**Precision XY motion stage on granite**

**Who and why**
- A builder of laser writers and inspection machines for chip packaging needs a stage that carries 300 x 300 mm substrates under a fixed tool.
- Volume: 40 a year.

**Motion**
- Travel: 550 mm in X, 450 mm in Y
- Payload: 10 kg, chuck included
- 1 m/s and 20 m/s² on both axes
- Mapped accuracy ±200 nm and repeatability ±150 nm over the substrate
- Duty: round the clock, one 300 mm pass in X a second at full speed, then a 1 mm step in Y

**Room**
- Within 1,700 x 1,400 x 500 mm over everything, at any position
- At most 1,500 kg
- Clean room at 20 °C, steady within 1 K

**Interfaces**
- Chuck: M6 threads at the centre of the payload face and at (0, 125), (-118, -60) and (116, -61) mm
- Host brackets on the granite's front: M16 threads 121, 504 and 621 mm either side of the middle, in two rows 116 mm apart, and one each side at 411 mm on the line between the rows
- Control cabinet: 200 V DC, 20 A peak a motor; M17 power and 15-way D-sub connectors
- Available: dry air at 5.5 bar, 120 l/min; vacuum 80 kPa below atmosphere, 10 l/min; water at 20 °C, 3 l/min

**Safety**
- Loss of air, vacuum or cooling, or an overheated drive, must open the cabinet's enable loop (stop category 1, IEC 60204-1).
- Running into an end of travel at 1 m/s with the drives cut must damage nothing.
- A stage that loses its supplies must not damage its measuring parts.

**Cost**
- Parts and assembly under EUR 75,000 a stage.
- Processes and suppliers are open.

# The design

Heights h are measured from the granite's upper face.

**1. What 20 m/s² asks of the motors**

I allow 29 kg for the carriage with payload and 87 kg for everything that moves in Y. Both are estimates, to be weighed.
- X needs 29 x 20 = 580 N. Y needs 87 x 20 = 1,740 N.
- With the carriage at the left end, the left Y motor takes up to 1,050 N. With it at the right end, the right one takes 940 N.
- A scan pass accelerates for 0.1 s in each second, so X needs 580 x √0.1 = 183 N continuously.
- A 1 mm Y step takes 14 ms, so a Y motor needs 1,050 x √0.014 = 124 N.

**2. The payload's weight goes straight to the granite**

In a stacked stage the beam carries the carriage. On a 1,030 mm span, 285 N would bend my beam (I = 2.28 x 10⁶ mm⁴) by FL³/48EI = 41 µm, and the sag would change with X. Here the carriage floats on four 84 mm air pads on the base, and the beam only steers and drives it. Rolling guides lose too, since their balls add friction and ripple at this accuracy.

Each pad has a porous carbon ring round a vacuum pocket of 25.5 mm radius. Vacuum gives π x 25.5² x 0.08 = 163 N and weight 71 N, so 234 N hold it down. I estimate that acceleration on both axes lifts it with 150 N.

**3. Granite from the catalogue**

A base with rails cut from one block would need special lapping in its corners. The cost aim decides for a surface plate and two straight edges, bought lapped and drilled, and bolted together with M10 screws. At 1,400 x 1,220 x 225 mm the base weighs about 1,130 kg; at 300 mm thick it would weigh 1,510 kg and break the mass limit alone.

**4. One rail guides, two motors push**

Guiding on both rails would trap the beam. Over the 1,124 mm between them, aluminium grows about 19 µm per kelvin more than granite, and an air gap is 6 to 9 µm. So only the left rail guides.
- The slider's vacuum pocket pulls with 352 x 60 x 0.08 = 1,690 N, against X's reaction of 580 N.
- One Y motor would leave a moment of 940 x 1.323 = 1,240 N m. The 380 mm slider resists about 1,690 x 0.19 = 320 N m before an edge lifts. Hence a motor and a scale at each end.
- A steel flexure joins slider and beam. One notch lets the beam yaw, the other lets the slider lie flat. X's reaction puts 580 / (1.5 x 35) = 11 MPa on the yaw web.

**5. A light beam with the X motor inside**

The beam is an aluminium channel, 1,040 x 196 x 75 mm, with 16 mm walls and an 18 mm web: about 15 kg. A solid one would weigh 41 kg, and its extra 26 kg would take the left motor past 1,300 N. Ceramic would be stiffer, but the cost aim rules it out. Nickel-plated, lapped sides guide two opposed pairs of 65 mm pads. The X track hangs in the channel, which puts all three force lines about 64 mm above the granite.

**6. Three tracks from one magnet segment**

Iron-core motors would pull on the air bearings and cog, so the forcers are ironless.

| Motor | Needed | Peak | Rated |
|---|---|---|---|
| Y, each | 1,050 N | 1,200 N | 300 N |
| X | 580 N | 900 N | 225 N |

Six 136 mm segments make each track. At the ends of stroke the Y forcer covers 352 + 450 = 802 mm and the X forcer 264 + 550 = 814 mm of its 816 mm. Water runs through the track carriers and the bars that clamp each forcer. A 15 mm post of phenolic laminate keeps X's heat out of the carriage.

**7. Scales that don't grow with the aluminium**

A scale glued to the beam would grow 7 µm per kelvin over a substrate. The X scale lies on a zero-expansion glass-ceramic bar instead, on three mounts: the middle one holds it along X, and the leaves of the outer two give as the beam grows. Two heads, 190 mm apart, also read straightness and yaw. The Y scales lie on the rails; a steel seat carries the left one over its rail's bolt holes.

**8. Lost air and hard stops**

Acetal keepers stand 0.3 mm from rails and beam. They touch before forcers and read heads, which have 1 mm.

The gantry brings ½ x 87 x 1² = 44 J to two Y buffers of 30 J; the more heavily loaded one takes about 28 J. The carriage brings 15 J to two buffers of 12 J.

Six switches in series (air, vacuum, water flow, three motor temperatures) hold the relay in the enable loop. Supply, enable and switch sockets have different numbers of ways, so their leads can't be swapped.

**9. Lines that roll**

One flat cable stack feeds a junction box on the left bridge, on a loop of 92 mm radius. Two more run from the box along trays to the carriage, on 64 mm loops. Tubes and cables for the right end are tied along the trays, outside the loops' sweep. The gantry's manifolds, switches and interlock board sit under one lid, and the X stacks' clamps there unscrew from above.

**Making, at 40 a year**
- No moulds or castings: the volume wouldn't repay them.
- Structural pieces: 6061-T6, milled and mostly left bare, with stop blocks, strikers, loop clamps and Y clamps anodised; the beam, which is sawn from a channel profile, the payload plate and the buffer plates are nickel plated.
- Track carriers and cooling bars: sawn from profiles with water ways, because a 5 mm hole 836 mm long is a poor drilling job.
- Gantry trays, guards and box: 5052 sheet, laser cut and mostly folded. The cable tray on the base is stainless steel.
- Yokes and spines: mild steel bar, milled and zinc plated.
- Pads and slider: carbon bonded in, then ground and lapped with the land as one face.
- Bought: granite, magnets, forcers, scales, heads, carbon, buffers, fittings, flat cables.

**Assembly**
1. Bond the inserts, push the rails against their pins and bolt them down.
2. Close the magnet segments in a jig; fit carriers and segments.
3. Bond the Y scales; fit track, bar and scale to the beam.
4. Close the carriage, set it over its floor pads on a surface plate and cast their epoxy beds, so that all four lie in one plane.
5. Slide the carriage onto the beam from one end, then add pad bars, slider, bridges and forcers.
6. Fit trays and junction box. Lower the gantry with the air on, then apply vacuum.
7. Connect, leak-test, square, tune and map.

**Check against the brief**
- Travel: met, 550 x 450 mm, with 3 mm more before each buffer.
- Payload and substrate: met for 10 kg, with up to 384 N or 0.16 MPa on a pad's carbon, from air at 0.55 MPa; a 300 mm square fits between the cable guards. The chuck must be at least 15 mm thick, to lift the substrate over the read heads' leads at one corner; the buyer is still to be asked.
- 20 m/s²: met on the estimated masses, but the left Y motor keeps only 12% in reserve. 1 m/s: met, with about 70 V of back-EMF on the 200 V bus; the forcers' maker must confirm 17.5 A at that speed.
- Duty: met for the motors, with 183 of 225 N in X and 124 of 300 N in Y. The X cable loops roll 86,400 times a day, and their rated life is to be had from the maker, then tested. Full acceleration is limited to about 15% of the time in X and 8% in Y, so a faster raster would overheat the motors.
- Accuracy and repeatability: not shown. Over 1 K the Y scales, glued to granite, grow 6 x 0.3 = 1.8 µm over a substrate, and the X bar, held at mid-beam, shifts by 23 x 0.53 = 12 µm from the left rail. Temperature sensors to correct both, good to about 0.01 K, aren't in the model yet and must be added; then to be tested after mapping.
- Size: met, about 1,526 x 1,260 x 420 mm of 1,700 x 1,400 x 500 mm.
- Mass: met, estimated at 1,250 to 1,300 kg of 1,500 kg.
- Chuck, bracket and cabinet interfaces: met. Peak current is 1,050 / 60 = 17.5 A.
- Air, vacuum and water use: to be tested; I estimate 90, 6 and 2.5 l/min.
- Enable loop: met by the switch chain, which opens under 5 bar, 70 kPa of vacuum or 2 l/min, or at a hot motor. The stop itself is to be tested with the cabinet.
- End stops: with the drives cut, the X buffers take the energy, 15 of 24 J. A Y buffer's 28 of 30 J isn't shown until the masses are weighed; past 93 kg it must be larger. That nothing is damaged is to be tested. The X buffers stop the carriage within 10 mm, so with 15 / 0.010 = 1,500 N or more on average. At the right end the peak can pull the slider, held by 1,690 N, off its rail until the keepers catch the gantry, so longer, softer X buffers are needed. If both Y motors kept pushing at their peak, they would add 2,400 x 0.012 = 29 J and exceed the buffers, so the cabinet must cut them at the limit signals; this is to be agreed with the buyer.
- Lost supplies: met for clearance, as the pads sink by under 0.01 mm and the keepers allow 0.3 mm, of 1 mm at the read heads; to be tested at speed.
- Clean room: to be tested, once the buyer has named the class.
- Cost: not costed; quotes must be held against the EUR 75,000 before release. Catalogue granite, the aluminium beam, one magnet segment and processes without moulds serve it.
- Still open: the six switch sockets are alike, so a swap misleads fault finding; sockets and leads must be marked.

design.py (build123d, millimetres) builds the pieces and their assembly, and ends with product, the parts list, where each made piece names the folder of its shop programs. Its other words: bodies: what moves as one, the first standing still; joins: how the copies of a body hold; joints: a tree, each at 0 in the pose drawn; lifts_off: kept on by its weight, or free to be pulled out; stops: copies that meet at the end of a range; cables: drawn only; order: each copy with the way it comes from, and how far; show: about six seconds of the product at work; carries: the load of its use; yearly: how many are made in a year; spec: the ratings, loads, sizes and flows of such a product; drives: what moves each axis; tools: tool points with their payload. Part 1 of 4:

FILE: design.py
"""Planar air-bearing XY stage on granite: 550 x 450 mm of travel, three water-cooled ironless linear motors."""
import math
from collections import defaultdict
from contextlib import contextmanager

from build123d import *


# Axes. Heights called _H are measured from the granite's top.
X_STROKE, Y_STROKE = 550, 450
OVERRUN = 3  # from each end of a stroke to its buffers; the limit signals lie in it
X_POSE, Y_POSE = 62, 57  # from mid-stroke
MID_X, MID_Y = 6, 15  # mid-stroke, from the middle of the base
AIR_GAP = 0.01  # 0.006 to 0.009 under load

# Threads and screw heads
PITCH = {3: 0.5, 4: 0.7, 5: 0.8, 6: 1, 8: 1.25, 10: 1.5, 16: 2}
FINE = 1  # pitch of the M10, M12 and M16 fine threads
RELIEF, SOCKET_ROOM = 2, 2  # behind a turned thread; under a broached socket
CLEAR = {3: 3.4, 4: 4.5, 5: 5.5, 6: 6.6, 8: 9, 10: 11}
COUNTERBORE = {3: 6.5, 4: 8, 5: 9.5, 6: 11, 8: 14.5, 10: 19}
CAP_HEAD = {3: (5.5, 2.5), 4: (7, 3), 5: (8.5, 4), 6: (10, 5), 8: (13, 6), 10: (16, 8)}  # diameter, key
BUTTON_HEAD = {3: (5.7, 1.65, 2), 4: (7.6, 2.2, 2.5), 5: (9.5, 2.75, 3), 6: (10.5, 3.3, 4)}  # diameter, height, key
FLAT_HEAD = {3: (6.72, 2), 4: (8.96, 2.5), 5: (11.2, 3)}  # diameter, key
THIN_NUT = {10: (16, 5), 12: (18, 6), 16: (24, 8)}  # across flats, height
CLINCH = {4: (5.4, 7.9), 5: (6.4, 8.7)}  # shank, body
DOWEL_D, DOWEL_L, DOWEL_PRESS, DOWEL_SLIP, DOWEL_FREE = 5, 16, 4.98, 5.02, 5.2
WASHER_D, WASHER_BORE, WASHER_T = 18, 10.5, 1.6  # ISO 7092, M10

# Granite
BASE_X, BASE_Y, BASE_Z, BASE_EDGE = 1400, 1220, 225, 2
INSERT = {16: (34, 45), 10: (24, 30), 8: (20, 25), 6: (16, 20), 5: (12, 15)}  # diameter, length
GLUE_GAP, INSERT_SINK, INSERT_BED = 0.2, 0.3, 0.7  # round an insert; from the lapped face to its top; under it
INSERT_Z, LARGE_ROWS, SMALL_ROWS = 112, 58, 12
LARGE_PAIRS, LARGE_SINGLES = (121, 504, 621), (411,)
SMALL_PAIRS, SMALL_SINGLES = (188, 562), (23.5, 297, 344, 616, 663)
SIDE_INSERTS = (23.5, 250, 297, 523, 570)
RAIL_X, RAIL_L, RAIL_H = 562, 836, 120  # inner faces from mid-stroke
LEFT_RAIL_W, RIGHT_RAIL_W = 90, 52
BOLT_PITCH, BOLT_SINK, LIFT_Y = 68, 85, 377
LEFT_SCALE, RIGHT_SCALE = 24, 11  # from the rail's inner face
RIGHT_BOLTS = [(30, k * BOLT_PITCH) for k in range(-4, 5)] + [(22, s * 5 * BOLT_PITCH) for s in (-1, 1)]
LEFT_BOLTS = [(74, s * 346) for s in (-1, 1)] + [(LEFT_SCALE, 2 * k * BOLT_PITCH) for k in range(-2, 3)]
LEFT_LIFT, RIGHT_LIFT = 48, 23
PIN_D, PIN_H, PIN_Y, PIN_STUD, PIN_KEY = 10, 14, 412, 12, 4
STRIP_L, STRIP_H, STRIP_FOOT, STRIP_PITCH = 1000, 30, 22, 85
STRIP_SCREWS = [(x, -14) for x in (-440, -150, 150, 440)]

# Scales and read heads
SCALE_W, SCALE_T, Y_SCALE_L, X_SCALE_L, X_SCALE_AT = 20, 4, 625, 875, 14
SCALE_STOP_L, SCALE_STOP_T = 6, 3
SEAT_W, SEAT_L, SEAT_T = 30, 672, 5.6
SEAT_SCREWS = [(x, y) for x in (-7.5, 7.5) for y in (-326, 326)]
HEAD_L, HEAD_W, HEAD_T, HEAD_GAP, HEAD_EAR = 52, 20, 13, 1, 51
HEAD_SCREWS = [(-22, 0), (22, 0)]
HOLDER_L, HOLDER_W, HOLDER_T, HOLDER_BORE, HOLDER_SINK = 68, 54, 7, 34, 3.5
HOLDER_SCREWS = [(x, y) for x in (-27, 27) for y in (-20, 20)]
BAR_L, BAR_W, BAR_T, BAR_H = 960, 54, 8, 111
BAR_MOUNTS = [Pos(x, 0, 0) * Rot(0, 0, turn) for x, turn in ((-270, 0), (0, 90), (270, 0))]  # the middle one holds x, the others y
MOUNT_W, MOUNT_L, MOUNT_T, MOUNT_SINK, LEAF_T, LEAF_ENDS = 22, 50, 9, 4.5, 1, (5, 18.5)
MOUNT_H, ANCHOR_BOLTS = BAR_H - MOUNT_T, [(-5.5, 0), (5.5, 0)]

# Linear motors: x along the track, y out from the face that carries it, z across the magnets
TRACK_H, SEGMENTS, POLE = 9, 6, 34
SEGMENT = 4 * POLE
SEGMENT_L = SEGMENT - 0.2
CARRIER_T, CARRIER_Z, YOKE_T, YOKE_Z = 10, 87, 6, 80
SPINE_W, SPINE_Z, SPINE_FLOOR = 25, 30, 17
MAGNET_L, MAGNET_T, MAGNET_Z, MAGNET_SEAT, RIB_W = 33, 6.5, 49, 0.5, 0.8
MAGNET_OUT = MAGNET_T - MAGNET_SEAT
MAGNET_XS = [(k - 1.5) * POLE for k in range(4)]
COIL_Y = CARRIER_T + YOKE_T + SPINE_W / 2
SCREW_Z = 7.5
MOUNT_SCREWS = [(-POLE, SCREW_Z), (POLE, SCREW_Z)]
YOKE_SCREWS = [(x, SCREW_Z) for x in (-58, 0, 58)]
SEGMENT_XS = [(k - (SEGMENTS - 1) / 2) * SEGMENT for k in range(SEGMENTS)]
CARRIER_SCREWS, CARRIER_SINK = [(x, z) for x in (-398, -102, 102, 398) for z in (20, 76)], 5.5
WATER_D, WATER_Z, WATER_PORTS = 5, 50, [(0, -5.5), (0, 5.5)]
CAP_W, CAP_L, CAP_T = 14, 76, 14
CAP_SCREWS = [(0, y) for y in (-25, -14, 14, 25)]
GASKET_W, GASKET_L, GASKET_T, GASKET_SEAT = 9, 20.5, 1, 0.8
BLADE_T, BLADE_Z0, BLADE_Z1 = 11, 20, 112
Y_FORCER, X_FORCER, COOLER_OVER = 352, 264, 8
COOLER_T, COOLER_Z0, COOLER_Z1, CHANNEL_Z, CLAMP_Z, COOLER_SINK = 13, CARRIER_Z + 2, 114, 107.5, 96, 5
COOLER_EDGE = 1.5
CROSS_D, CROSS_IN, ORING_SEAT = 3, 14, 1.2
FORCER_SCREWS, END_SCREWS = (-85, -30, 30, 85), (-145, 145)
LEAD_L, SENSOR_Z = 10, 107.5  # the power lead leaves at CLAMP_Z, the thermal switch's lead beside it

# Air bearings
STUD_PAD_D, FLOOR_PAD_D, PAD_T, PAD_FLAT, PORT_Z, PORT_Y = 65, 84, 14, 3, 9, 6
CARBON_GLUE, BED_D, BED_T = 0.05, 70, 1
PAD_RIM, RING_W, RING_T, RING_LEDGE, VENT_W, LAND_W = 2, 11, 3.5, 2.5, 1.5, 2  # from the edge inward: rim, carbon, vent groove, sealing land
BALL_R, SEAT_D, STUD_NECK, STUD_L, STUD_KEY, STUD_BORE, RETAINER_Z = 5, 12, 4, 44, 8, 3.6, 12
BALL_Z = BALL_R * math.sqrt(2) - SEAT_D / 2
DISC_D, DISC_BORE, DISCS_FREE, DISCS_FITTED = 6, 3.2, 2.7, 2.1  # a stack of six disc springs, 105 N as fitted

# Stops
STOP_X, STOP_W, STOP_L, STOP_H, STOP_SCREW, STOP_DOWEL = 532, 40, 55, 36, 40, 18
Y_BUFFER_D, Y_BUFFER_L, Y_BUFFER_H = 30, 25, 22
X_BUFFER_D, X_BUFFER_L, X_BUFFER_H, BUFFER_STUD = 24, 28, 78, 10
KEEPER_D, KEEPER_T, KEEPER_GAP = 16, 1.2, 0.3  # keepers meet before forcers and read heads, which have 1 mm
KEEPER_HOLE, KEEPER_PRESS, KEEPER_SHANK = 7, 0.08, 7

# Beam, and its two ends: there x points outward from END
BEAM_LEFT, BEAM_RIGHT, BEAM_W, BEAM_H0, BEAM_H1 = -532, 508, 196, 35, 110
CHANNEL_W, CEILING_H, CHANNEL_R = 164, 92, 4
X_TRACK_Y = 55
BEAM_HOLES = [(sx * x, sy * y) for x, y in ((460, 72), (335, 47)) for sx in (-1, 1) for sy in (-1, 1)]
END = 496
RAIL_E = RAIL_X - END
PAD_BAR_H, HORN_Y, LIFT_PADS = 17, 227, [(19, -165), (19, 165)]
HORN_E0, HORN_E1, HORN_FOOT, HORN_H = 15, 54, 20, Y_BUFFER_H - Y_BUFFER_D / 2 - 1  # a foot under each horn reaches below the buffer's rim
STOP_Y = Y_STROKE / 2 + OVERRUN + HORN_Y + Y_BUFFER_L
BEAM_SCREWS, BEAM_SINK, BEAM_DOWELS = [(x, y) for x in (-18, 4) for y in (-90, 90)], 9, [(-7, -90), (-7, 90)]
BEAM_EARTHS = [(-470, -62), (-470, 62)]
HINGE_E, HINGE_R, HINGE_WEB, HINGE_W, HINGE_FLANGE, HINGE_T = 24, 6, 1.5, 50, 84, 36
ROLL_E, ROLL_H, ROLL_R, ROLL_SLOT, HINGE_FOOT, HINGE_RELIEF = 6, 58, 4.5, 5, -28, 1
HINGE_SCREWS, HINGE_DOWELS = [(-20, 0), (-7, 0)], [(-14, -19), (-14, 19)]
SLIDER_SCREWS = [(y, h) for y in (-33, 33) for h in (43, 63)]
SLIDER_L, SLIDER_H0, SLIDER_H1, YAW_GAP = 380, 16, 109, 0.5  # the keepers stop the beam's yaw at 2.7 mrad, half of what this gap allows
SLIDER_E, SLIDER_H = -BEAM_LEFT - END + YAW_GAP, (SLIDER_H0 + SLIDER_H1) / 2
GUIDE_W, SUCTION_L, GUIDE_PORT_Y = 13, 352, 21
GUIDE_ROWS = (SLIDER_H0 + GUIDE_W / 2, SLIDER_H1 - GUIDE_W / 2)
WAY_E, WAY_Y, WAY_H = 13, 38, 115  # where tubes rise through the beam's left end
DECK_H, LIP_H, LIP_T, BRIDGE_SLOT, BRIDGE_GRIP = 122, 100, CARRIER_T - KEEPER_T - KEEPER_GAP, 38, 22
LEFT_FOOT, RIGHT_FOOT, LEFT_HALF, RIGHT_HALF, BRIDGE_CHAMFER = 10, -15, 125, 110, 8
LIP_KEEPER_IN, LIP_KEEPER_H = 12, 109.5
LEFT_TOP = RAIL_H + SEAT_T + SCALE_T + HEAD_GAP + HEAD_T
RIGHT_TOP = RAIL_H + SCALE_T + HEAD_GAP + HEAD_T
FOOT_SCREWS = [(x, s * y) for x in (6.5, 19.5) for y in (58, 72, 86) for s in (-1, 1)]
FOOT_DOWELS = [(13, -46), (13, 46)]
RIGHT_HEAD_Y, RISER_E = 25, 56.5
SCALE_GUARD_AT, SCALE_GUARD_W, SCALE_GUARD_L, SCALE_GUARD_SCREWS = (566, -90), 30, 145, [(7, -10), (23, -10)]
ARM_E, ARM_W, ARM_WEB, ARM_Y0, ARM_TOP = -6, 36, 12, 101, 95
ARM_SCREWS, ARM_SINK, ARM_FOOT_Y, ARM_FOOT_H = (112, 159), 8, 146, 43
PLATE_Y, PLATE_L, PLATE_T, PLATE_SINK = 148, 94, 12, 5.5
PLATE_SCREWS = [(y, 50) for y in (-22, 0, 22)]

# Trays and flat cables
SHEET, TRAY_T = 2, 3
TRAY_Y0, TRAY_Y1, TRAY_H, TRAY_LIP, TRAY_HALF = 178, 322, 27, 18, 466
TRAY_Y = (TRAY_Y0 + TRAY_Y1) / 2
TRAY_SCREWS = [(x, y) for x in (-12, 12) for y in (215, 285)]
PODS, X_STACK, X_WIDTH, Y_STACK, Y_WIDTH = 6, 16, 86, 24, 90  # thickness and width of the cable stacks
FLAT_Y, X_LOOP_U = 236, 229
CLAMP_LEG, CLAMP_Y, TRAY_SPAN, BOX_SPAN, Y_SPAN = 8, 242, 100, 88, 92
TRAY_CLAMPS, LOOP_CLAMP, BOX_CLAMP_W, Y_CLAMP_W = (-413, -182), 52, 12, 20
TRAY_CLAMP_W, TRAY_BAR, LOOP_CLAMP_W, LOOP_BAR, CLAMP_GROOVE = 26, 11, 36, 15, 4
X_PODS, Y_PODS = ([(k / (PODS - 1) - 0.5) * across for k in range(PODS)] for across in (X_WIDTH - X_STACK, Y_WIDTH - Y_STACK))
TUBE_PODS, SIGNAL_POD, POWER_POD = X_PODS[3::-1], X_PODS[4], X_PODS[5]  # tubes: pressure, vacuum, water supply, water return
Y_TUBES, Y_POWER = [(y, -5, 8) for y in (36, 12, -12, -36)], [(y, -5, 7) for y in (-24, 0, 24)]  # in the Y stack: across, up, diameter
Y_SIGNALS = [(16 * k, 6, 5) for k in range(-2, 3)]
BRANCH_HOLES = [(FLAT_Y - CLAMP_Y - y, X_STACK + 5.5) for y in TUBE_PODS]  # where tubes from the tees join the front stack
CLAMP_NUTS = [(x, CLAMP_Y + s * (TRAY_SPAN + CLAMP_LEG) / 2) for x in (*TRAY_CLAMPS, LOOP_CLAMP) for s in (-1, 1)]
TRAY_EARTH = (-458, 204)
WEAR_X0, WEAR_X1, WEAR_W, WEAR_T = 100, 392, 96, 2
SMALL_TIE, LARGE_TIE, ANCHOR_T, ANCHOR_EYE, ANCHOR_SCREW = 13.6, 23, 4.8, 3.2, 10
LANE_Y, LEFT_TIES, RIGHT_TIES = 309, (-381, -286, -155), (168, 255, 344)
RIGHT_LANE = {-1: (305, LARGE_TIE), 1: (LANE_Y, SMALL_TIE)}  # front and rear tray
ANCHORS = {s: [(x, LANE_Y) for x in LEFT_TIES] + [(x, y) for x in RIGHT_TIES] for s, (y, _) in RIGHT_LANE.items()}
TEE_H, TEE_ARM, TEE_LUG, TEE_W = 7, 16, 4, {4: 9, 6: 11}  # from the mounting hole up to the run, and down; width by tube
LIP_HOLES, LIP_HOLE_H = (-28, 0, 20), TRAY_H + TRAY_T + TEE_LUG  # for the air tees, for the water tees, spare

# Junction box: its origin lies on the left bridge, at the open end of the wall
BOX_X, BOX_L, BOX_HALF, NOSE_X, NOSE_HALF = -596, 225, 176, 51, 57
FLOOR_T, POST_W, POST_L, POST_CROSS, LID_T, WALL_DROP = 4, 10, 40, 28, 3, 12
LID_Z = FLOOR_T + POST_L
POSTS = [(-BOX_L + 7, y, 180) for y in (-165, 0, 165)] + [(-8, s * (BOX_HALF - 7), s * 90) for s in (-1, 1)] + [(NOSE_X - 7, y, 0) for y in (-50, 50)]  # x, y, side of the wall
FLOOR_SCREWS = [(x, y) for x in (-52, -22) for y in (-105, 105)]
FLOOR_WINDOWS, WINDOW_R, BOX_EARTH = {"Large": (-140, -98, 136, 52), "Small": (-96, 135, 40, 50), "Board": (-196, 76, 30, 30)}, 8, (-85, -152)  # centre and size
EXIT_X, EXIT_Y, EXIT_ANGLE, SADDLE_T, BOX_BAR = 11, 110, 23, 14, 6
SHELF_X, SHELF_W, SHELF_L, SHELF_Z, SHELF_T = -168, 110, 100, -18, 3
SHELF_SCREWS = [(x, 12.5) for x in (-35, 0, 35)]
Y_CLAMP_Y, Y_SADDLE_T, Y_LOOP_Y = -150, 18.5, -360
PLUG_PANEL_Y, PLUG_PANEL_W, PLUG_PANEL_Z, PLUG_SCREWS = 10, 104, 85, [(-17, 14), (17, 14)]  # under the floor
PLUG_ROUNDS, PLUG_DSUBS = [(x, -22) for x in (-34, 0, 34)], [(20 * k, -61) for k in range(-2, 3)]  # Y1, Y2, X; interlock, X1, X2, Y1 and Y2 heads
WALL_TIE_Y, WALL_TIE_SPAN, WALL_TIE_Z = 32.5, 15, 12
MANIFOLD_W, MANIFOLD_T, GALLERY_X, PORT_PITCH, AIR_PORTS, WATER_OUTS = 28, 16, 16, 13, 7, 4
AIR_AT, WATER_AT = (-130, 15), (-168, 128)
BOARD_AT, BOARD_W, BOARD_L, BOARD_T, SPACER_L = (-185, -6), 52, 110, 1.6, 8
BOARD_SCREWS = [(x, y) for x in (-21, 21) for y in (-50, 50)]
BOARD_PLUGS = {"Supply": (-12, -34), "Enable": (-12, -18), "Air": (14, -36), "Vacuum": (14, -22), "Flow": (14, -8), "Y1 heat": (14, 6), "Y2 heat": (14, 20), "X heat": (14, 34)}
SOCKET_PITCH, SOCKET_WAYS = 2.5, {"Supply": 3, "Enable": 4}  # JST XH; the switches have two ways, and every lead uses the outer two, so that supply, enable loop and switches can't be swapped

# Right bulkhead
BULKHEAD_AT, BULKHEAD_W, BULKHEAD_Z = (564, -72), 108, 52
BULKHEAD_SCREWS = [(-16, 19), (4, 19)]
BULKHEAD_DSUBS, BULKHEAD_ROUND = [(-36, 29, 90), (26, 15, 0)], (30, 37)
TEE_BLOCK_AT, TEE_BLOCK_L, TEE_BLOCK_T, TEE_POST_W, TEE_ROW_Y = (564, 86), 72, 10, 14, 5
BLOCK_SCREWS, BLOCK_SINK = [(-23, -7), (23, -7)], 4
DSUB_SCREWS, DSUB_CUTOUT, DSUB_SHELL = [(-16.65, 0), (16.65, 0)], (28.8, 11.4), (26.1, 9.2)  # D-sub shell A, mounted from behind, IEC 60807-3
PANEL_HOLE = {m: m + 0.2 for m in THIN_NUT}

# Fixed end of the Y cable, on the base's left face
Y_TRAY_W, Y_TRAY_Y0, Y_TRAY_Y1, Y_TRAY_Z, Y_PANEL_Z = 126, -480, 320, 148, 118  # the loop lands between y = -431 and -202
Y_TRAY_SCREWS, Y_FIXED = (-297, -250, 23.5, 250, 297), -70
PANEL_ROUNDS = [(x, 26) for x in (-36, 0, 36)]
PANEL_UNIONS = [(x, 58) for x in (42, 14, -14, -42)]  # air, vacuum, water to the gantry, water out
PANEL_DSUBS = [(21 * k, 95) for k in range(-2, 3)]  # interlock, four read heads
TRAY_EARTHS = [(-18, 270), (-40, 296)]
FEED_AT = (-380, 130)  # water manifolds on the base's rear face

# Carriage
CARRIAGE_HALF, FLOOR_H, CHEEK_Y0, CHEEK_Y1, LEDGE_Y, LEDGE_H = 152, 30, 116, 136, 55, BEAM_H1 + KEEPER_GAP + KEEPER_T
FLOOR_H0 = PAD_T + BED_T
KEEPER_XS, KEEPER_Y = (-138, 138), 90  # over and under the beam's walls
PLATE_H0, PLATE_H1 = 125, 145
CARRY_PADS = [(x, y) for x in (-110, 110) for y in (-85, 85)]
SIDE_PADS, SCREW_SINK, PAD_SINK = [(-95, 70), (95, 70)], 6.5, 7.5
CHEEK_SCREWS, CHEEK_DOWELS, CHEEK_MID = (-129, -43, 43, 129), (-15, 15), 126
TOP_SCREWS, TOP_SCREW_Y, TOP_SINK = (-133, -95, -57, 57, 95, 133), 68, 10
HEADS, GROOVE_W, GROOVE_Y = (-95, 95), 7, -80
POCKET_H = BAR_H + BAR_T + SCALE_T + HEAD_GAP + HEAD_T
CHUCK_SEATS = [(0, 0), (0, 125), (-118, -60), (116, -61)]
MODULE_HOLES = [(194, 0), (-96, -157), (-96, 157), (33, -59), (-31, -66)]
PLATE_HOLES = [(-57, 135), (61, 131), (-57, -135), (61, -131), (-49, -44)]
STRIKER_L, STRIKER_W, STRIKER_T, STRIKER_SINK = 39, 26, 26, 18
STRIKER_U = END + ARM_E - ARM_WEB / 2 - PLATE_T - X_BUFFER_L - X_STROKE / 2 - OVERRUN
STRIKER_SCREWS = [(-27, -6), (-27, 6)]
GUARD_U, GUARD_L, GUARD_W, GUARD_H, GUARD_Y = 30, 212, 114, 173, 236
GUARD_ARM_U, GUARD_ARM_W, PANEL_ARM_U, PANEL_ARM_W = 43, 50, -62, 20
GUARD_ARM_SCREWS, PANEL_ARM_SCREWS = [(x, h) for x in (-12, 12) for h in (70, 96)], [(0, 66), (0, 80)]
GUARD_TOP_SCREWS, SKIRT_SCREWS = [(0, -50), (0, 50)], [(-7, 138), (7, 138)]
PANEL_U, PANEL_Y, PANEL_H, PANEL_W, PANEL_Z, PANEL_WING = -92, 255, 88, 130, 89, 58
PANEL_SCREWS, PANEL_EARTH = (-35, 35), 0
UNIONS = [*((y, 76, 4) for y in (-40, -20, 0, 20, 40)), (-46, 58, 4), (-46, 37, 6), (-46, 16, 6)]  # y, z, tube
UNION_THREAD = {4: 10, 6: 12, 8: 16}  # by tube
UNION_TURN = {-1: -135, 1: -45}  # the top row points up on the front panel, down on the rear one
CARRIAGE_DSUBS = [(-8, 36), (22, 36)]
MOTOR_TERMINAL, MODULE_TERMINAL, TERMINAL_SCREWS = (137, 48), (-137, 108), [(0, -7), (0, 7)]
AIR_FITTING, WATER_FITTING, INLET_FITTING = (5, 4, 8, 14), (6, 6, 10, 17), (10, 8, 14, 20)  # thread, tube, body, length
ORIFICE = 1.3  # holds the X track to 0.35 l/min, which leaves the rest to the forcers

# Where the links stand
TOP = Pos(MID_X, MID_Y, BASE_Z)
GANTRY = TOP * Pos(AIR_GAP, Y_POSE, AIR_GAP)
CARRIAGE = GANTRY * Pos(X_POSE, 0, 0)
BOX = GANTRY * Pos(BOX_X, 0, LEFT_TOP)
RIGHT, LEFT = Location(), Rot(0, 0, 180)
RIGHT_RAIL, LEFT_RAIL = (TOP * side * Pos(RAIL_X, 0, 0) for side in (RIGHT, LEFT))
RIGHT_END, LEFT_END = (side * Pos(END, 0, 0) for side in (RIGHT, LEFT))
X_TRACK = Plane((0, X_TRACK_Y, CEILING_H), (-1, 0, 0), (0, -1, 0)).location
STOPS = [Pos(x, s * STOP_Y, 0) * Rot(0, 0, 90 - s * 90) for x in (-STOP_X, STOP_X) for s in (-1, 1)]
STRIP = Pos(0, BASE_Y / 2, BASE_Z)
FEED = Plane((FEED_AT[0], BASE_Y / 2, FEED_AT[1]), (0, 0, 1), (0, 1, 0)).location
EXITS = {s: Pos(EXIT_X, s * EXIT_Y, FLOOR_T) * Rot(0, 0, s * EXIT_ANGLE) for s in (-1, 1)}
SUNK, STANDING = (Align.CENTER, Align.CENTER, Align.MAX), (Align.CENTER, Align.CENTER, Align.MIN)
CUT = Mode.SUBTRACT


# Features
def on(face, level, points):
    """Places on a face such as "+Z", with z pointing out of it; points give the other two coordinates."""
    k, way = "XYZ".index(face[1]), [0, 0, 0]
    way[k] = 1 if face[0] == "+" else -1
    return [Plane((*p[:k], level, *p[k:]), (0, 1, 0) if k == 0 else (1, 0, 0), way).location for p in points]


def within(frame, places, sink=0):
    return [frame * place * Pos(0, 0, -sink) for place in places]


def shifted(points, dx=0, dy=0):
    return [(x + dx, y + dy) for x, y in points]


def mirrored(half):
    """A whole outline from its half at +y."""
    return [*half, *((c[0], -c[1], *c[2:]) for c in reversed(half) if c[1])]


def outline(corners):
    """A sketch through corners (x, y), or (x, y, radius) where they are rounded."""
    with BuildSketch() as sketch:
        Polygon(*(c[:2] for c in corners), align=None)
        for x, y, radius in (c for c in corners if len(c) == 3):
            fillet(sketch.vertices().sort_by_distance((x, y, 0))[0], radius)
    return sketch.sketch


def rectangle(x0, x1, y0, y1, r=0):
    return [(x, y, r) if r else (x, y) for x, y in ((x0, y0), (x1, y0), (x1, y1), (x0, y1))]


def prism(plane, corners, depth, mode=Mode.ADD):
    extrude(plane * outline(corners), depth, dir=plane.z_dir, mode=mode)


def block(x0, x1, y0, y1, z0, z1, r=0, mode=Mode.ADD):
    prism(Plane.XY.offset(z0), rectangle(x0, x1, y0, y1, r), z1 - z0, mode)


def turned(profile):
    """A body of revolution about z from corners (r, z)."""
    revolve(Plane.XZ * outline(profile), Axis.Z)


def hexagon(flats, z0, z1, mode=Mode.ADD):
    r = flats / math.sqrt(3)
    prism(Plane.XY.offset(z0), [(r * math.cos(k * math.pi / 3), r * math.sin(k * math.pi / 3)) for k in range(6)], z1 - z0, mode)


def drilled(places, d, depth):
    with Locations(*places):
        Cylinder(d / 2, depth, align=SUNK, mode=CUT)


def tapped(places, m, depth, pitch=None):
    """A blind thread, with its core hole three pitches deeper. A thread that goes through is drilled at its size."""
    pitch = pitch or PITCH[m]
    drilled(places, m, depth)
    drilled(places, m - pitch, depth + 3 * pitch)


def reamed(places, d, depth):
    drilled(places, d, depth)
    drilled(places, round(d - 0.2, 1), depth + 0.4)


def dowel_seats(places):
    """The first hole places a piece, the second clocks it."""
    reamed(places[:1], DOWEL_SLIP, DOWEL_L / 2 + 1)
    drilled(places[1:], DOWEL_FREE, DOWEL_L / 2 + 1)


def counterbored(places, m, depth, sink):
    drilled(places, CLEAR[m], depth)
    drilled(places, COUNTERBORE[m], sink)


def countersunk(places, m, depth):
    drilled(places, CLEAR[m], depth)
    r = FLAT_HEAD[m][0] / 2
    with Locations(*places):
        Cone(1, r, r - 1, align=SUNK, mode=CUT)


def flange(plane, a, b, angle, shape, t=SHEET, r=None):
    """Bends a flange from the edge a-b of the sheet that lies on plane; it leaves to the left of a-b, upward if angle is positive.
    shape: its straight length, or its outline from a. Gives the plane of its underside."""
    r = r or t
    start, end = (plane.from_local_coords((*p, 0)) for p in (a, b))
    root, width = Plane(start, end - start, plane.z_dir), (end - start).length
    axis = Axis(root.from_local_coords((0, 0, t + r if angle > 0 else -r)), root.x_dir * math.copysign(1, angle))
    revolve(Plane(start, root.x_dir, -root.y_dir) * outline(rectangle(0, width, 0, t)), axis, abs(angle))
    turn = lambda v: v.rotate(Axis((0, 0, 0), axis.direction), abs(angle))
    leg = Plane(axis.position + turn(start - axis.position), root.x_dir, turn(root.z_dir))
    prism(leg, shape if isinstance(shape, list) else rectangle(0, width, 0, shape), t)
    return leg


def dsub_cutouts(places, t=SHEET):
    with BuildSketch() as opening:
        RectangleRounded(*DSUB_CUTOUT, 2)
        SlotCenterToCenter(2 * DSUB_SCREWS[1][0], CLEAR[3])
    for place in places:
        extrude(Plane(place) * opening.sketch, -t, mode=CUT)


def head_window(place, depth):
    """The opening for a read head and its lead, and the threads of its holder."""
    half = HEAD_W / 2 + 2
    prism(Plane(place), mirrored([(HEAD_L / 2 + 3, half, 4.5), (-HEAD_L / 2 - 6, half, 4.5), (-HEAD_L / 2 - 6, 4.5), (-HEAD_EAR - 4, 4.5, 4)]), -depth, CUT)
    tapped(within(place, on("+Z", 0, HOLDER_SCREWS)), 3, 6)


# Base and rails
def track_on(width):
    return Pos(width, 0, TRACK_H) * Rot(0, 0, -90)


def manifold_length(ports):
    return (ports - 1) * PORT_PITCH + 33


def manifold_screws(ports):
    return [(5, s * (manifold_length(ports) / 2 - 8)) for s in (-1, 1)]


def manifold_ports(ports):
    return on("+X", MANIFOLD_W, [((k - (ports - 1) / 2) * PORT_PITCH + 3, MANIFOLD_T / 2) for k in range(ports)])


def manifold_inlet(ports):
    return on("-Y", -manifold_length(ports) / 2, [(GALLERY_X, MANIFOLD_T / 2)])


def front_inserts(pairs, singles, rows):
    return on("-Y", -BASE_Y / 2, [(s * x, INSERT_Z + dz) for s in (-1, 1) for xs, dzs in ((pairs, (-rows, rows)), (singles, (0,))) for x in xs for dz in dzs])


RAIL_PINS = within(TOP, on("+Z", 0, [(sx * (RAIL_X - PIN_D / 2), sy * PIN_Y) for sx in (-1, 1) for sy in (-1, 1)]))
SIDES = [(s * y, INSERT_Z) for s in (-1, 1) for y in SIDE_INSERTS]
BASE_INSERTS = {
    16: front_inserts(LARGE_PAIRS, LARGE_SINGLES, LARGE_ROWS),
    10: within(RIGHT_RAIL, on("+Z", 0, RIGHT_BOLTS)) + within(LEFT_RAIL, on("+Z", 0, LEFT_BOLTS)),
    8: RAIL_PINS + [TOP * stop * Pos(0, STOP_SCREW, 0) for stop in STOPS],
    6: front_inserts(SMALL_PAIRS, SMALL_SINGLES, SMALL_ROWS) + on("+X", BASE_X / 2, SIDES) + on("-X", -BASE_X / 2, SIDES),
    5: within(STRIP, on("+Z", 0, STRIP_SCREWS)) + within(FEED, on("+Z", 0, manifold_screws(WATER_OUTS))),
}
STOP_DOWELS = [TOP * stop * Pos(0, STOP_DOWEL, 0) for stop in STOPS]


def rail_inserts(width, lift, seat=()):
    return {10: on("+Z", RAIL_H, [(lift, -LIFT_Y), (lift, LIFT_Y)]), 5: within(track_on(width), on("+Y", 0, CARRIER_SCREWS)) + on("+Z", RAIL_H, seat)}


LEFT_INSERTS = rail_inserts(LEFT_RAIL_W, LEFT_LIFT, shifted(SEAT_SCREWS, LEFT_SCALE))
RIGHT_INSERTS = rail_inserts(RIGHT_RAIL_W, RIGHT_LIFT)


def insert_holes(inserts):
    for m, places in inserts.items():
        drilled(places, INSERT[m][0] + GLUE_GAP, INSERT_SINK + INSERT[m][1] + INSERT_BED)


def make_base():
    with BuildPart() as base:
        Box(BASE_X, BASE_Y, BASE_Z, align=STANDING)
        chamfer(base.edges(), BASE_EDGE)
        insert_holes(BASE_INSERTS)
        drilled(STOP_DOWELS, DOWEL_D + 0.05, DOWEL_L / 2)
    return base.part


def rail(width, bolts, inserts):
    with BuildPart() as bar:
        block(0, width, -RAIL_L / 2, RAIL_L / 2, 0, RAIL_H)
        chamfer(bar.edges(), 1)
        counterbored(on("+Z", RAIL_H, bolts), 10, RAIL_H, BOLT_SINK)
        insert_holes(inserts)
    return bar.part


def make_left_rail():
    return rail(LEFT_RAIL_W, LEFT_BOLTS, LEFT_INSERTS)


def make_right_rail():
    return rail(RIGHT_RAIL_W, RIGHT_BOLTS, RIGHT_INSERTS)


def insert_grooves(m):
    """Top and bottom z of the two grooves that key an insert in its epoxy."""
    return [(-round(INSERT[m][1] * f), -round(INSERT[m][1] * f) - 2) for f in (0.3, 0.6)]


def make_insert(m):
    d, length = INSERT[m]
    with BuildPart() as insert:
        Cylinder(d / 2, length, align=SUNK)
        chamfer(insert.edges().filter_by(GeomType.CIRCLE), 0.5)
        with BuildSketch(Plane.XZ):
            with Locations(*((d / 2, (top + bottom) / 2) for top, bottom in insert_grooves(m))):
                Rectangle(2, 2)
        revolve(axis=Axis.Z, mode=CUT)
        Hole(m / 2)
    return insert.part


def stud_root(m):
    return round(m / 2 - 0.7 * PITCH[m], 1)


def stud_end(m, length):
    """Corners of a threaded end below z = 0, with its chamfer and relief."""
    root = stud_root(m)
    return [(0, -length), (root, -length), (m / 2, m / 2 - root - length), (m / 2, -RELIEF), (root, -RELIEF), (root, 0)]


def key_socket(flats, top):
    drilled([Pos(0, 0, top)], flats, flats + SOCKET_ROOM)
    hexagon(flats, top - flats, top, CUT)


def make_rail_pin():
    with BuildPart() as pin:
        turned([*stud_end(8, PIN_STUD), (PIN_D / 2, 0), (PIN_D / 2, PIN_H - 1), (PIN_D / 2 - 1, PIN_H), (0, PIN_H)])
        key_socket(PIN_KEY, PIN_H)
    return pin.part


def make_stop_block():
    with BuildPart() as stop:
        block(-STOP_W / 2, STOP_W / 2, 0, STOP_L, 0, STOP_H)
        drilled(on("+Z", STOP_H, [(0, STOP_SCREW)]), CLEAR[8], STOP_H)
        reamed(on("-Z", 0, [(0, STOP_DOWEL)]), DOWEL_PRESS, DOWEL_L / 2)
        tapped(on("-Y", 0, [(0, Y_BUFFER_H)]), 6, BUFFER_STUD + 2)
        tapped(on("+Y", STOP_L, [(-11, 17), (11, 17)]), 6, 12)  # for the transport lock
    return stop.part


def buffer(d, length):
    with BuildPart() as body:
        turned([(0, -BUFFER_STUD), (3, -BUFFER_STUD), (3, 0), (d / 2, 0), (d / 2, length * 0.3), (d / 2 - 1.5, length * 0.4), (d / 2, length * 0.55), (d / 2, length, 4),
                (d / 4, length), (d / 4, length / 2), (0, length / 2)])
    return body.part


def make_y_buffer():
    return buffer(Y_BUFFER_D, Y_BUFFER_L)


def make_x_buffer():
    return buffer(X_BUFFER_D, X_BUFFER_L)


def keeper(head):
    """A touch-down button. z = 0 is the face that it is pressed into."""
    shank = (KEEPER_HOLE + KEEPER_PRESS) / 2
    with BuildPart() as button:
        turned([(0, -KEEPER_SHANK), (shank, -KEEPER_SHANK), (shank, 0), (KEEPER_D / 2, 0), (KEEPER_D / 2, head), (0, head)])
        rims = button.edges().filter_by(GeomType.CIRCLE).sort_by(Axis.Z)
        chamfer([rims[0], rims[-1]], 0.4)
    return button.part


def make_keeper():
    return keeper(KEEPER_T)


def make_floor_keeper():
    return keeper(BEAM_H0 - FLOOR_H - KEEPER_GAP)


def make_edge_strip():
    with BuildPart() as strip:
        block(-STRIP_L / 2, STRIP_L / 2, -STRIP_FOOT, -2 * SHEET, 0, SHEET)
        flange(Plane.XY, (-STRIP_L / 2, -2 * SHEET), (STRIP_L / 2, -2 * SHEET), 90, STRIP_H - 2 * SHEET)
        drilled(on("+Z", SHEET, STRIP_SCREWS), CLEAR[5], SHEET)
        drilled(on("+Y", 0, [(k * STRIP_PITCH - STRIP_L / 2 + 7, z) for k in range(12) for z in (11.5, 24)]), CLEAR[4], SHEET)
    return strip.part


def make_scale_seat():
    """Ferritic steel, bonded to the rail from end to end, so that it grows with the granite."""
    with BuildPart() as seat:
        Box(SEAT_W, SEAT_L, SEAT_T, align=STANDING)
        fillet(seat.edges().filter_by(Axis.Z), 2)
        countersunk(on("+Z", SEAT_T, SEAT_SCREWS), 5, SEAT_T)
    return seat.part


def make_scale_stop():
    with BuildPart() as stop:
        block(0, SCALE_STOP_L, -SCALE_W / 2, SCALE_W / 2, 0, SCALE_STOP_T, 0.5)
    return stop.part


def glass(length, width, thickness):
    with BuildPart() as bar:
        Box(length, width, thickness, align=STANDING)
    return bar.part


def make_y_scale():
    return glass(Y_SCALE_L, SCALE_W, SCALE_T)


def make_x_scale():
    return glass(X_SCALE_L, SCALE_W, SCALE_T)


def make_metrology_bar():
    return glass(BAR_L, BAR_W, BAR_T)


def make_bar_mount():
    """A foot that is screwed to the beam, and on each side of it a leaf to a pad that is glued to the metrology bar.
    It gives along x only, so the beam can grow under the bar; at 2 g the bar rolls its scale aside by under 0.001."""
    x, y, (root, tip) = MOUNT_W / 2, MOUNT_L / 2, LEAF_ENDS
    quarter = [(x, root, 1), (LEAF_T / 2, root, 2.5), (LEAF_T / 2, tip, 2.5), (x, tip, 1), (x, y, 4)]
    with BuildPart() as mount:
        prism(Plane.XY, mirrored(quarter + [(-a, b, r) for a, b, r in reversed(quarter)]), MOUNT_T)
        block(-x, x, -tip, tip, MOUNT_T - 1, MOUNT_T, mode=CUT)
        for y0, y1 in ((-y, -root), (root, y)):
            block(-x, x, y0, y1, 0, 0.8, mode=CUT)
        counterbored(on("+Z", MOUNT_T, ANCHOR_BOLTS), 3, MOUNT_T, MOUNT_SINK)
    return mount.part


def make_read_head():
    with BuildPart() as head:
        Box(HEAD_L, HEAD_W, HEAD_T, align=SUNK)
        chamfer(head.edges().filter_by(Axis.Z), 2)
        drilled(on("+Z", 0, HEAD_SCREWS), 3, 6)
    return head.part


def make_head_holder():
    with BuildPart() as holder:
        with BuildSketch():
            RectangleRounded(HOLDER_L, HOLDER_W, 4)
            Circle(HOLDER_BORE / 2, mode=CUT)
        extrude(amount=HOLDER_T)
        counterbored(on("+Z", HOLDER_T, HOLDER_SCREWS + HEAD_SCREWS), 3, HOLDER_T, HOLDER_SINK)
    return holder.part


# Magnet tracks and forcers
CARRIER_ENDS = {s: Plane((s * RAIL_L / 2, CARRIER_T / 2, WATER_Z), (0, s, 0), (s, 0, 0)).location for s in (-1, 1)}


def make_track_carrier():
    with BuildPart() as carrier:
        with BuildSketch(Plane.YZ):
            Rectangle(CARRIER_T, CARRIER_Z, align=Align.MIN)
            with Locations(*shifted(WATER_PORTS, CARRIER_T / 2, WATER_Z)):
                Circle(WATER_D / 2, mode=CUT)
        extrude(amount=RAIL_L / 2, both=True)
        counterbored(on("+Y", CARRIER_T, CARRIER_SCREWS), 5, CARRIER_T, CARRIER_SINK)
        drilled(on("+Y", CARRIER_T, [p for x in SEGMENT_XS for p in shifted(MOUNT_SCREWS, x)]), 5, CARRIER_T)
        for end in CARRIER_ENDS.values():
            tapped(within(end, on("+Z", 0, CAP_SCREWS)), 3, 8)
    return carrier.part


CAP_EARTH = on("+Y", CAP_L / 2, [(0, CAP_T / 2)])


def end_cap(feed):
    with BuildPart() as cap:
        Box(CAP_W, CAP_L, CAP_T, align=STANDING)
        chamfer(cap.edges().filter_by(Axis.Z), 2.5)
        with BuildSketch():
            SlotOverall(GASKET_L + 0.5, GASKET_W + 0.5, rotation=90)
        extrude(amount=GASKET_SEAT, mode=CUT)
        if feed:
            drilled(on("+Z", CAP_T, WATER_PORTS), 6, CAP_T)
        else:
            with BuildSketch():
                SlotCenterToCenter(2 * WATER_PORTS[1][1], WATER_D, rotation=90)
            extrude(amount=8, mode=CUT)
        tapped(CAP_EARTH, 4, 7)
        drilled(on("+Z", CAP_T, CAP_SCREWS), CLEAR[3], CAP_T)
    return cap.part


def make_feed_cap():
    return end_cap(True)


def make_return_cap():
    return end_cap(False)


def make_cap_gasket():
    with BuildPart() as gasket:
        with BuildSketch():
            SlotOverall(GASKET_L, GASKET_W, rotation=90)
            with Locations(*WATER_PORTS):
                Circle(WATER_D / 2, mode=CUT)
        extrude(amount=GASKET_T)
    return gasket.part


def yoke_plate(face):
    """Seats set the magnets' pitch by their ribs, and their depth by a stop under each. face: the y of the side that carries them."""
    stop, relief, r = YOKE_Z - MAGNET_Z, YOKE_Z - MAGNET_Z - 4, 2.5
    with BuildPart() as plate:
        block(-SEGMENT_L / 2, SEGMENT_L / 2, 0, YOKE_T, 0, YOKE_Z)
        for x in MAGNET_XS:
            x0, x1 = (x + s * (POLE if abs(x + s * POLE) > SEGMENT / 2 else (POLE - RIB_W) / 2) for s in (-1, 1))  # the outer seats run out
            seat = [(x0, YOKE_Z), (x0, relief, r), (x - 10, relief, r), (x - 10, stop), (x + 10, stop), (x + 10, relief, r), (x1, relief, r), (x1, YOKE_Z)]
            prism(Plane.XZ.offset(-face - MAGNET_SEAT), seat, 2 * MAGNET_SEAT, CUT)
    return plate.part


def make_inner_yoke():
    with BuildPart() as yoke:
        add(yoke_plate(YOKE_T))
        drilled(on("+Y", YOKE_T, MOUNT_SCREWS), CLEAR[5], YOKE_T)
        drilled(on("+Y", YOKE_T, YOKE_SCREWS), 4, YOKE_T)
    return yoke.part


def make_outer_yoke():
    with BuildPart() as yoke:
        add(yoke_plate(0))
        drilled(on("+Y", YOKE_T, MOUNT_SCREWS), COUNTERBORE[5], YOKE_T)
        countersunk(on("+Y", YOKE_T, YOKE_SCREWS), 4, YOKE_T)
    return yoke.part


def make_spine():
    with BuildPart() as spine:
        with BuildSketch(Plane.YZ):
            Rectangle(SPINE_W, SPINE_Z, align=Align.MIN)
            with Locations((MAGNET_OUT, SPINE_FLOOR)):
                Rectangle(SPINE_W - 2 * MAGNET_OUT, SPINE_Z, align=Align.MIN, mode=CUT)
        extrude(amount=SEGMENT_L / 2, both=True)
        drilled(on("+Y", SPINE_W, MOUNT_SCREWS), CLEAR[5], SPINE_W)
        drilled(on("+Y", SPINE_W, YOKE_SCREWS), CLEAR[4], SPINE_W)
    return spine.part


def make_magnet():
    with BuildPart() as magnet:
        Box(MAGNET_L, MAGNET_T, MAGNET_Z, align=SUNK)
    return magnet.part


def crossings(length):
    return [(s * (length / 2 - CROSS_IN), CHANNEL_Z) for s in (-1, 1)]


def forcer(length, screws):
    """A potted three-phase winding. Its leads leave at -x; at +x the water crosses from one cooling bar to the other."""
    with BuildPart() as coil:
        with BuildSketch(Plane.XZ):
            add(outline([(-length / 2, BLADE_Z0, 8), (length / 2, BLADE_Z0, 8), (length / 2, BLADE_Z1), (-length / 2, BLADE_Z1)]))
        extrude(amount=BLADE_T / 2, both=True)
        with Locations(*on("-X", -length / 2, [(0, CLAMP_Z)])):
            Cylinder(5, LEAD_L, align=STANDING)
        with Locations(*on("-X", -length / 2, [(0, SENSOR_Z)])):
            Cylinder(2.5, LEAD_L, align=STANDING)
        drilled(on("+Y", BLADE_T / 2, [(x, CLAMP_Z) for x in screws]), CLEAR[5], BLADE_T)
        drilled(on("+Y", BLADE_T / 2, crossings(length)[1:]), CROSS_D, BLADE_T)
        drilled(on("+Y", BLADE_T / 2, crossings(length)) + on("-Y", -BLADE_T / 2, crossings(length)), 6.6, ORING_SEAT)
    return coil.part


def make_y_forcer():
    return forcer(Y_FORCER, FORCER_SCREWS + END_SCREWS)


def make_x_forcer():
    return forcer(X_FORCER, FORCER_SCREWS)


COOLER_SECTION = [(0, COOLER_Z0), (COOLER_T - COOLER_EDGE, COOLER_Z0), (COOLER_T, COOLER_Z0 + COOLER_EDGE), (COOLER_T, COOLER_Z1 - COOLER_EDGE), (COOLER_T - COOLER_EDGE, COOLER_Z1), (0, COOLER_Z1)]


def cooling_bar(length, plain=(), sunk=(), threads=()):
    """y = 0 lies against the forcer."""
    half = length / 2 + COOLER_OVER
    row = lambda xs: on("+Y", COOLER_T, [(x, CLAMP_Z) for x in xs])
    with BuildPart() as bar:
        with BuildSketch(Plane.YZ):
            add(outline(COOLER_SECTION))
            with Locations((COOLER_T / 2, CHANNEL_Z)):
                Circle(WATER_D / 2, mode=CUT)
        extrude(amount=half, both=True)
        drilled(on("+X", half, [(COOLER_T / 2, CHANNEL_Z)]) + on("-X", -half, [(COOLER_T / 2, CHANNEL_Z)]), 6, 8)
        drilled(on("-Y", 0, crossings(length)), 2.8, COOLER_T / 2)
        if plain:
            drilled(row(plain), CLEAR[5], COOLER_T)
        if sunk:
            counterbored(row(sunk), 5, COOLER_T, COOLER_SINK)
        if threads:
            drilled(row(threads), 5, COOLER_T)
    return bar.part


def make_y_outer_bar():
    return cooling_bar(Y_FORCER, sunk=FORCER_SCREWS + END_SCREWS)


def make_y_inner_bar():
    return cooling_bar(Y_FORCER, plain=FORCER_SCREWS, threads=END_SCREWS)


def make_x_outer_bar():
    return cooling_bar(X_FORCER, plain=FORCER_SCREWS)


def make_x_inner_bar():
    return cooling_bar(X_FORCER, threads=FORCER_SCREWS)


# Air bearings: z = 0 is the running face
def pad_ports(d):
    """Pressure, vacuum."""
    return on("+X", d / 2 - PAD_FLAT, [(PORT_Y, PORT_Z), (-PORT_Y, PORT_Z)])

def pad_housing(d):
    """Air passes a carbon ring; a vented groove and a land keep it out of the vacuum pocket in the middle."""
    outer, flat = d / 2 - PAD_RIM, d / 2 - PAD_FLAT
    inner = outer - RING_W
    pressure, vacuum = pad_ports(d)
    with BuildPart() as pad:
        Cylinder(d / 2, PAD_T, align=STANDING)
        for r1, r0, depth in ((outer + CARBON_GLUE, inner - VENT_W, RING_T + CARBON_GLUE), (outer - RING_LEDGE, inner + RING_LEDGE, RING_T + 1)):  # ring seat, plenum
            with BuildSketch():
                Circle(r1)
                Circle(r0, mode=CUT)
            extrude(amount=depth, mode=CUT)
        Cylinder(inner - VENT_W - LAND_W, 0.5, align=STANDING, mode=CUT)
        block(flat, d, -d, d, RING_T + 1.3, PAD_T, mode=CUT)
        drilled([pressure, vacuum], 5, 5)
        drilled([pressure], 5 - PITCH[5], 10)
        drilled([vacuum], 5 - PITCH[5], 19)
        drilled(on("-Z", 0, [(flat - 6.5, PORT_Y), (flat - 17, -PORT_Y), (0.3 - inner, 0)]), 2, PORT_Z)
        drilled(on("-X", -d / 2, [(0, PORT_Z)]), 2.5, PAD_RIM + RING_W + 2)  # vent
    return pad.part


def make_stud_pad():
    with BuildPart() as pad:
        add(pad_housing(STUD_PAD_D))
        tapped(on("+Z", PAD_T, [(0, 0)]), 3, 9)
        with Locations((0, 0, PAD_T)):
            Cone(1, SEAT_D / 2, SEAT_D / 2 - 1, align=SUNK, mode=CUT)
    return pad.part


def make_floor_pad():
    with BuildPart() as pad:
        add(pad_housing(FLOOR_PAD_D))
        counterbored(on("-Z", 0, [(0, 0)]), 6, PAD_T, PAD_SINK)
    return pad.part


def make_pad_bed():
    """Epoxy, cast between a floor pad and the closed carriage. It bonds to the floor and seals the screw's hole."""
    with BuildPart() as bed:
        Cylinder(BED_D / 2, BED_T, align=STANDING)
        Hole(CLEAR[6] / 2)
    return bed.part


def make_carbon_ring(d):
    with BuildPart() as ring:
        Cylinder(d / 2 - PAD_RIM, RING_T, align=STANDING)
        Hole(d / 2 - PAD_RIM - RING_W)
    return ring.part


def make_pad_stud():
    """Sets a pad's height. Its ball turns and tilts in the pad's seat; a screw down its bore, on disc springs, holds the ball there harder than the pad's vacuum pulls.
    z = 0 is the pad's back."""
    with BuildPart() as stud:
        turned([(0, BALL_Z), (BALL_R, BALL_Z), (BALL_R, STUD_NECK), (7.2, STUD_NECK), (8, STUD_NECK + 0.8), (8, STUD_L - 0.8), (7.2, STUD_L), (0, STUD_L)])
        with Locations((0, 0, BALL_Z)):
            Sphere(BALL_R, arc_size2=0, align=None)
        drilled([Pos(0, 0, STUD_L)], STUD_BORE, STUD_L + BALL_R)
        drilled([Pos(0, 0, STUD_L)], COUNTERBORE[3], STUD_L - RETAINER_Z + DISCS_FITTED)
        key_socket(STUD_KEY, STUD_L)
    return stud.part


# Gantry
def beam_section(stock=0):
    """The beam's channel section, with stock on its working faces."""
    y, inner = BEAM_W / 2 + stock, CHANNEL_W / 2
    return [(-y, BEAM_H0 - stock), (-inner, BEAM_H0 - stock), (-inner, CEILING_H, CHANNEL_R), (inner, CEILING_H, CHANNEL_R), (inner, BEAM_H0 - stock), (y, BEAM_H0 - stock),
            (y, BEAM_H1 + stock), (-y, BEAM_H1 + stock)]


def make_beam():
    with BuildPart() as beam:
        with BuildSketch(Plane.YZ.offset(BEAM_LEFT)):
            add(outline(beam_section()))
        extrude(amount=BEAM_RIGHT - BEAM_LEFT)
        tapped(on("+Z", BEAM_H1, BEAM_HOLES), 5, 8)
        for mount in within(Pos(0, 0, MOUNT_H), BAR_MOUNTS):
            prism(Plane(mount), rectangle(-MOUNT_W / 2 - 1, MOUNT_W / 2 + 1, -MOUNT_L / 2 - 1, MOUNT_L / 2 + 1, 4.5), MOUNT_T, CUT)
            tapped(within(mount, on("+Z", 0, ANCHOR_BOLTS)), 3, 6.5)
        block(-END - WAY_E - 18, -END - WAY_E, -WAY_Y, WAY_Y, CEILING_H, BEAM_H1, 8.5, CUT)
        tapped(within(X_TRACK, on("+Y", 0, CARRIER_SCREWS)), 5, 9)
        tapped(on("-Z", CEILING_H, BEAM_EARTHS), 4, 7)
        for s in (-1, 1):  # room for the carrier's caps
            x = s * (RAIL_L / 2 + 14)
            block(x - 20, x + 20, X_TRACK_Y - WATER_Z - 44, X_TRACK_Y - WATER_Z + 44, CEILING_H, CEILING_H + 3, 8.5, CUT)
        for end, foot in ((LEFT_END, LEFT_FOOT), (RIGHT_END, RIGHT_FOOT)):
            tapped(within(end, on("-Z", BEAM_H0, BEAM_SCREWS)), 8, 18)
            dowel_seats(within(end, on("-Z", BEAM_H0, BEAM_DOWELS)))
            tapped(within(end, on("+Z", BEAM_H1, shifted(FOOT_SCREWS, foot))), 5, 10)
            reamed(within(end, on("+Z", BEAM_H1, shifted(FOOT_DOWELS, foot))), DOWEL_PRESS, DOWEL_L / 2)
    return beam.part


def make_pad_bar():
    """Closes the beam's end, carries two lift pads, and meets the Y buffers' whole faces with its horns."""
    thick = BEAM_H0 - PAD_BAR_H
    with BuildPart() as bar:
        with BuildSketch(Plane.XY.offset(PAD_BAR_H)):
            add(outline(mirrored([(-28, 183, 4), (HORN_E0, 183, 6.5), (HORN_E0, HORN_Y, 3), (HORN_E1, HORN_Y, 3), (HORN_E1, SLIDER_L / 2 + 10, 3), (34, SLIDER_L / 2 + 10, 6.5), (34, 140, 8),
                                  (15, 140, 6.5)])))
        extrude(amount=thick)
        for y0 in (-HORN_Y, HORN_Y - HORN_FOOT):
            block(HORN_E0, HORN_E1, y0, y0 + HORN_FOOT, HORN_H, PAD_BAR_H, 3)
        drilled(on("+Z", BEAM_H0, LIFT_PADS), 16, thick)
        drilled(on("+Z", BEAM_H0, HINGE_SCREWS), 6, thick)
        reamed(on("+Z", BEAM_H0, HINGE_DOWELS + BEAM_DOWELS), DOWEL_PRESS, DOWEL_L / 2)
        counterbored(on("-Z", PAD_BAR_H, BEAM_SCREWS), 8, thick, BEAM_SINK)
        counterbored(on("-Z", PAD_BAR_H, [(ARM_E, s * y) for y in ARM_SCREWS for s in (-1, 1)]), 6, thick, ARM_SINK)
    return bar.part


def make_yaw_flexure():
    """Two notch hinges between beam and guide slider: one about z lets the beam yaw, one about y lets the slider lie flat on its rail. Milled, not cut by wire."""
    top, cross = BEAM_H0 + HINGE_T, [(ROLL_E, ROLL_H + s * (HINGE_WEB / 2 + ROLL_R)) for s in (-1, 1)]
    with BuildPart() as hinge:
        with BuildSketch(Plane.XY.offset(BEAM_H0)):
            add(outline(rectangle(HINGE_FOOT, HINGE_E + HINGE_R, -HINGE_W / 2, HINGE_W / 2, 2)))
            add(outline(rectangle(HINGE_E, SLIDER_E, -HINGE_FLANGE / 2, HINGE_FLANGE / 2, 2)))
            with Locations(*((HINGE_E, s * (HINGE_WEB + HINGE_FLANGE) / 2) for s in (-1, 1))):
                SlotOverall(HINGE_FLANGE, 2 * HINGE_R, rotation=90, mode=CUT)
        extrude(amount=HINGE_T)
        drilled(on("+Y", HINGE_W / 2, cross), 2 * ROLL_R, HINGE_W)
        for h0, h1 in ((BEAM_H0, cross[0][1]), (cross[1][1], top)):
            block(ROLL_E - ROLL_SLOT / 2, ROLL_E + ROLL_SLOT / 2, -HINGE_W / 2, HINGE_W / 2, h0, h1, mode=CUT)
        block(ROLL_E - ROLL_SLOT / 2, SLIDER_E, -HINGE_FLANGE / 2, HINGE_FLANGE / 2, BEAM_H0, BEAM_H0 + HINGE_RELIEF, mode=CUT)
        counterbored(on("+Z", top, HINGE_SCREWS), 6, HINGE_T, 8)
        dowel_seats(on("-Z", BEAM_H0, HINGE_DOWELS))
        drilled(on("+X", SLIDER_E, SLIDER_SCREWS), CLEAR[5], SLIDER_E - HINGE_E - HINGE_R)
    return hinge.part


GUIDE_PORTS = on("+Z", SLIDER_H1, [(RISER_E, -GUIDE_PORT_Y), (RISER_E, GUIDE_PORT_Y)])  # pressure, vacuum
GUIDE_PLUG = on("-Z", SLIDER_H0, [(RISER_E - 0.1, -GUIDE_PORT_Y)])  # closes the way from the upper strip to the lower one


def make_guide_slider():
    """Floats on the left rail's face on two carbon strips. 
    In a harder stop, or without vacuum, the left bridge's keepers catch the gantry on the rail's outer face."""
    face, half = Plane.YZ.offset(RAIL_E), SLIDER_L / 2
    seat, pocket = GUIDE_W + VENT_W, SLIDER_H1 - SLIDER_H0 - 2 * (GUIDE_W + VENT_W + LAND_W)
    with BuildPart() as slider:
        block(SLIDER_E, RAIL_E, -half, half, SLIDER_H0, SLIDER_H1)
        for h0, h1 in ((SLIDER_H0, SLIDER_H0 + seat), (SLIDER_H1 - seat, SLIDER_H1)):  # the vent groove beside each strip is open at both ends
            prism(face, rectangle(-half, half, h0, h1), -RING_T - CARBON_GLUE, CUT)
        with BuildSketch(face):
            with Locations(*((0, h) for h in GUIDE_ROWS)):
                SlotOverall(SLIDER_L - 2 * RING_LEDGE, GUIDE_W - 2 * RING_LEDGE)
        extrude(amount=-RING_T - 1.5, mode=CUT)
        prism(face, rectangle(-SUCTION_L / 2, SUCTION_L / 2, SLIDER_H - pocket / 2, SLIDER_H + pocket / 2, 4), -0.5, CUT)
        tapped(on("-X", SLIDER_E, SLIDER_SCREWS), 5, 11)
        drilled(GUIDE_PORTS, 5, 5)
        drilled(GUIDE_PLUG, 6, 7)
        for port, d, depth, row in ((GUIDE_PORTS[0], 4.2, 44, GUIDE_ROWS[1]), (GUIDE_PLUG[0], 5, 50, GUIDE_ROWS[0] + 1.5), (GUIDE_PORTS[1], 4.2, 28, SLIDER_H1 - 25)):
            drilled([port], d, depth)
            drilled(on("+X", RAIL_E, [(port.position.Y, row)]), 2.5, RAIL_E - port.position.X)
    return slider.part


def make_carbon_strip():
    with BuildPart() as strip:
        Box(SLIDER_L, GUIDE_W, RING_T, align=SUNK)
    return strip.part


def head_place(scale, y, top):
    return Pos(RAIL_E + scale, y, top) * Rot(0, 0, 90)


def lip_keepers(rail_w, half):
    return on("-X", RAIL_E + rail_w + CARRIER_T - LIP_T, [(s * (half - LIP_KEEPER_IN), LIP_KEEPER_H) for s in (-1, 1)])


LEFT_EARTH = on("-Y", -LEFT_HALF, [(RAIL_E + 70, 133)])[0]
RIGHT_EARTH = Pos(RAIL_E + 44, 30, RIGHT_TOP) * Rot(0, 0, -90)


def bridge(foot, top, rail_w, half, scale, channel, head_y):
    """From the beam over the rail to a Y forcer."""
    tip = RAIL_E + rail_w + CARRIER_T
    with BuildPart() as body:
        with BuildSketch(Plane.XY.offset(LIP_H)):
            add(outline(mirrored([(foot, 102), (foot + 26, half), (tip, half)])))
        extrude(amount=top - LIP_H)
        block(foot, tip - LIP_T, -half, half, LIP_H, BEAM_H1, mode=CUT)
        block(RAIL_E - 4, tip - LIP_T, -half, half, BEAM_H1, DECK_H, mode=CUT)
        block(RAIL_E + scale - channel / 2, RAIL_E + scale + channel / 2, -half, half, BEAM_H1, top - HEAD_T + 1, mode=CUT)
        block(foot - 10, foot + 34, -BRIDGE_SLOT, BRIDGE_SLOT, DECK_H + 5, top, 6.5, CUT)
        block(foot - 10, foot + 34, -BRIDGE_SLOT, BRIDGE_SLOT, LIP_H, DECK_H, 6.5, CUT)
        counterbored(on("+Z", top, shifted(FOOT_SCREWS, foot)), 5, top - BEAM_H1, top - BEAM_H1 - BRIDGE_GRIP)
        dowel_seats(on("-Z", BEAM_H1, shifted(FOOT_DOWELS, foot)))
        head_window(head_place(scale, head_y, top), top - BEAM_H1)
        drilled(on("+X", tip, [(x, TRACK_H + CLAMP_Z) for x in FORCER_SCREWS]), 5, LIP_T)
        drilled(lip_keepers(rail_w, half), KEEPER_HOLE, LIP_T)
    return body.part
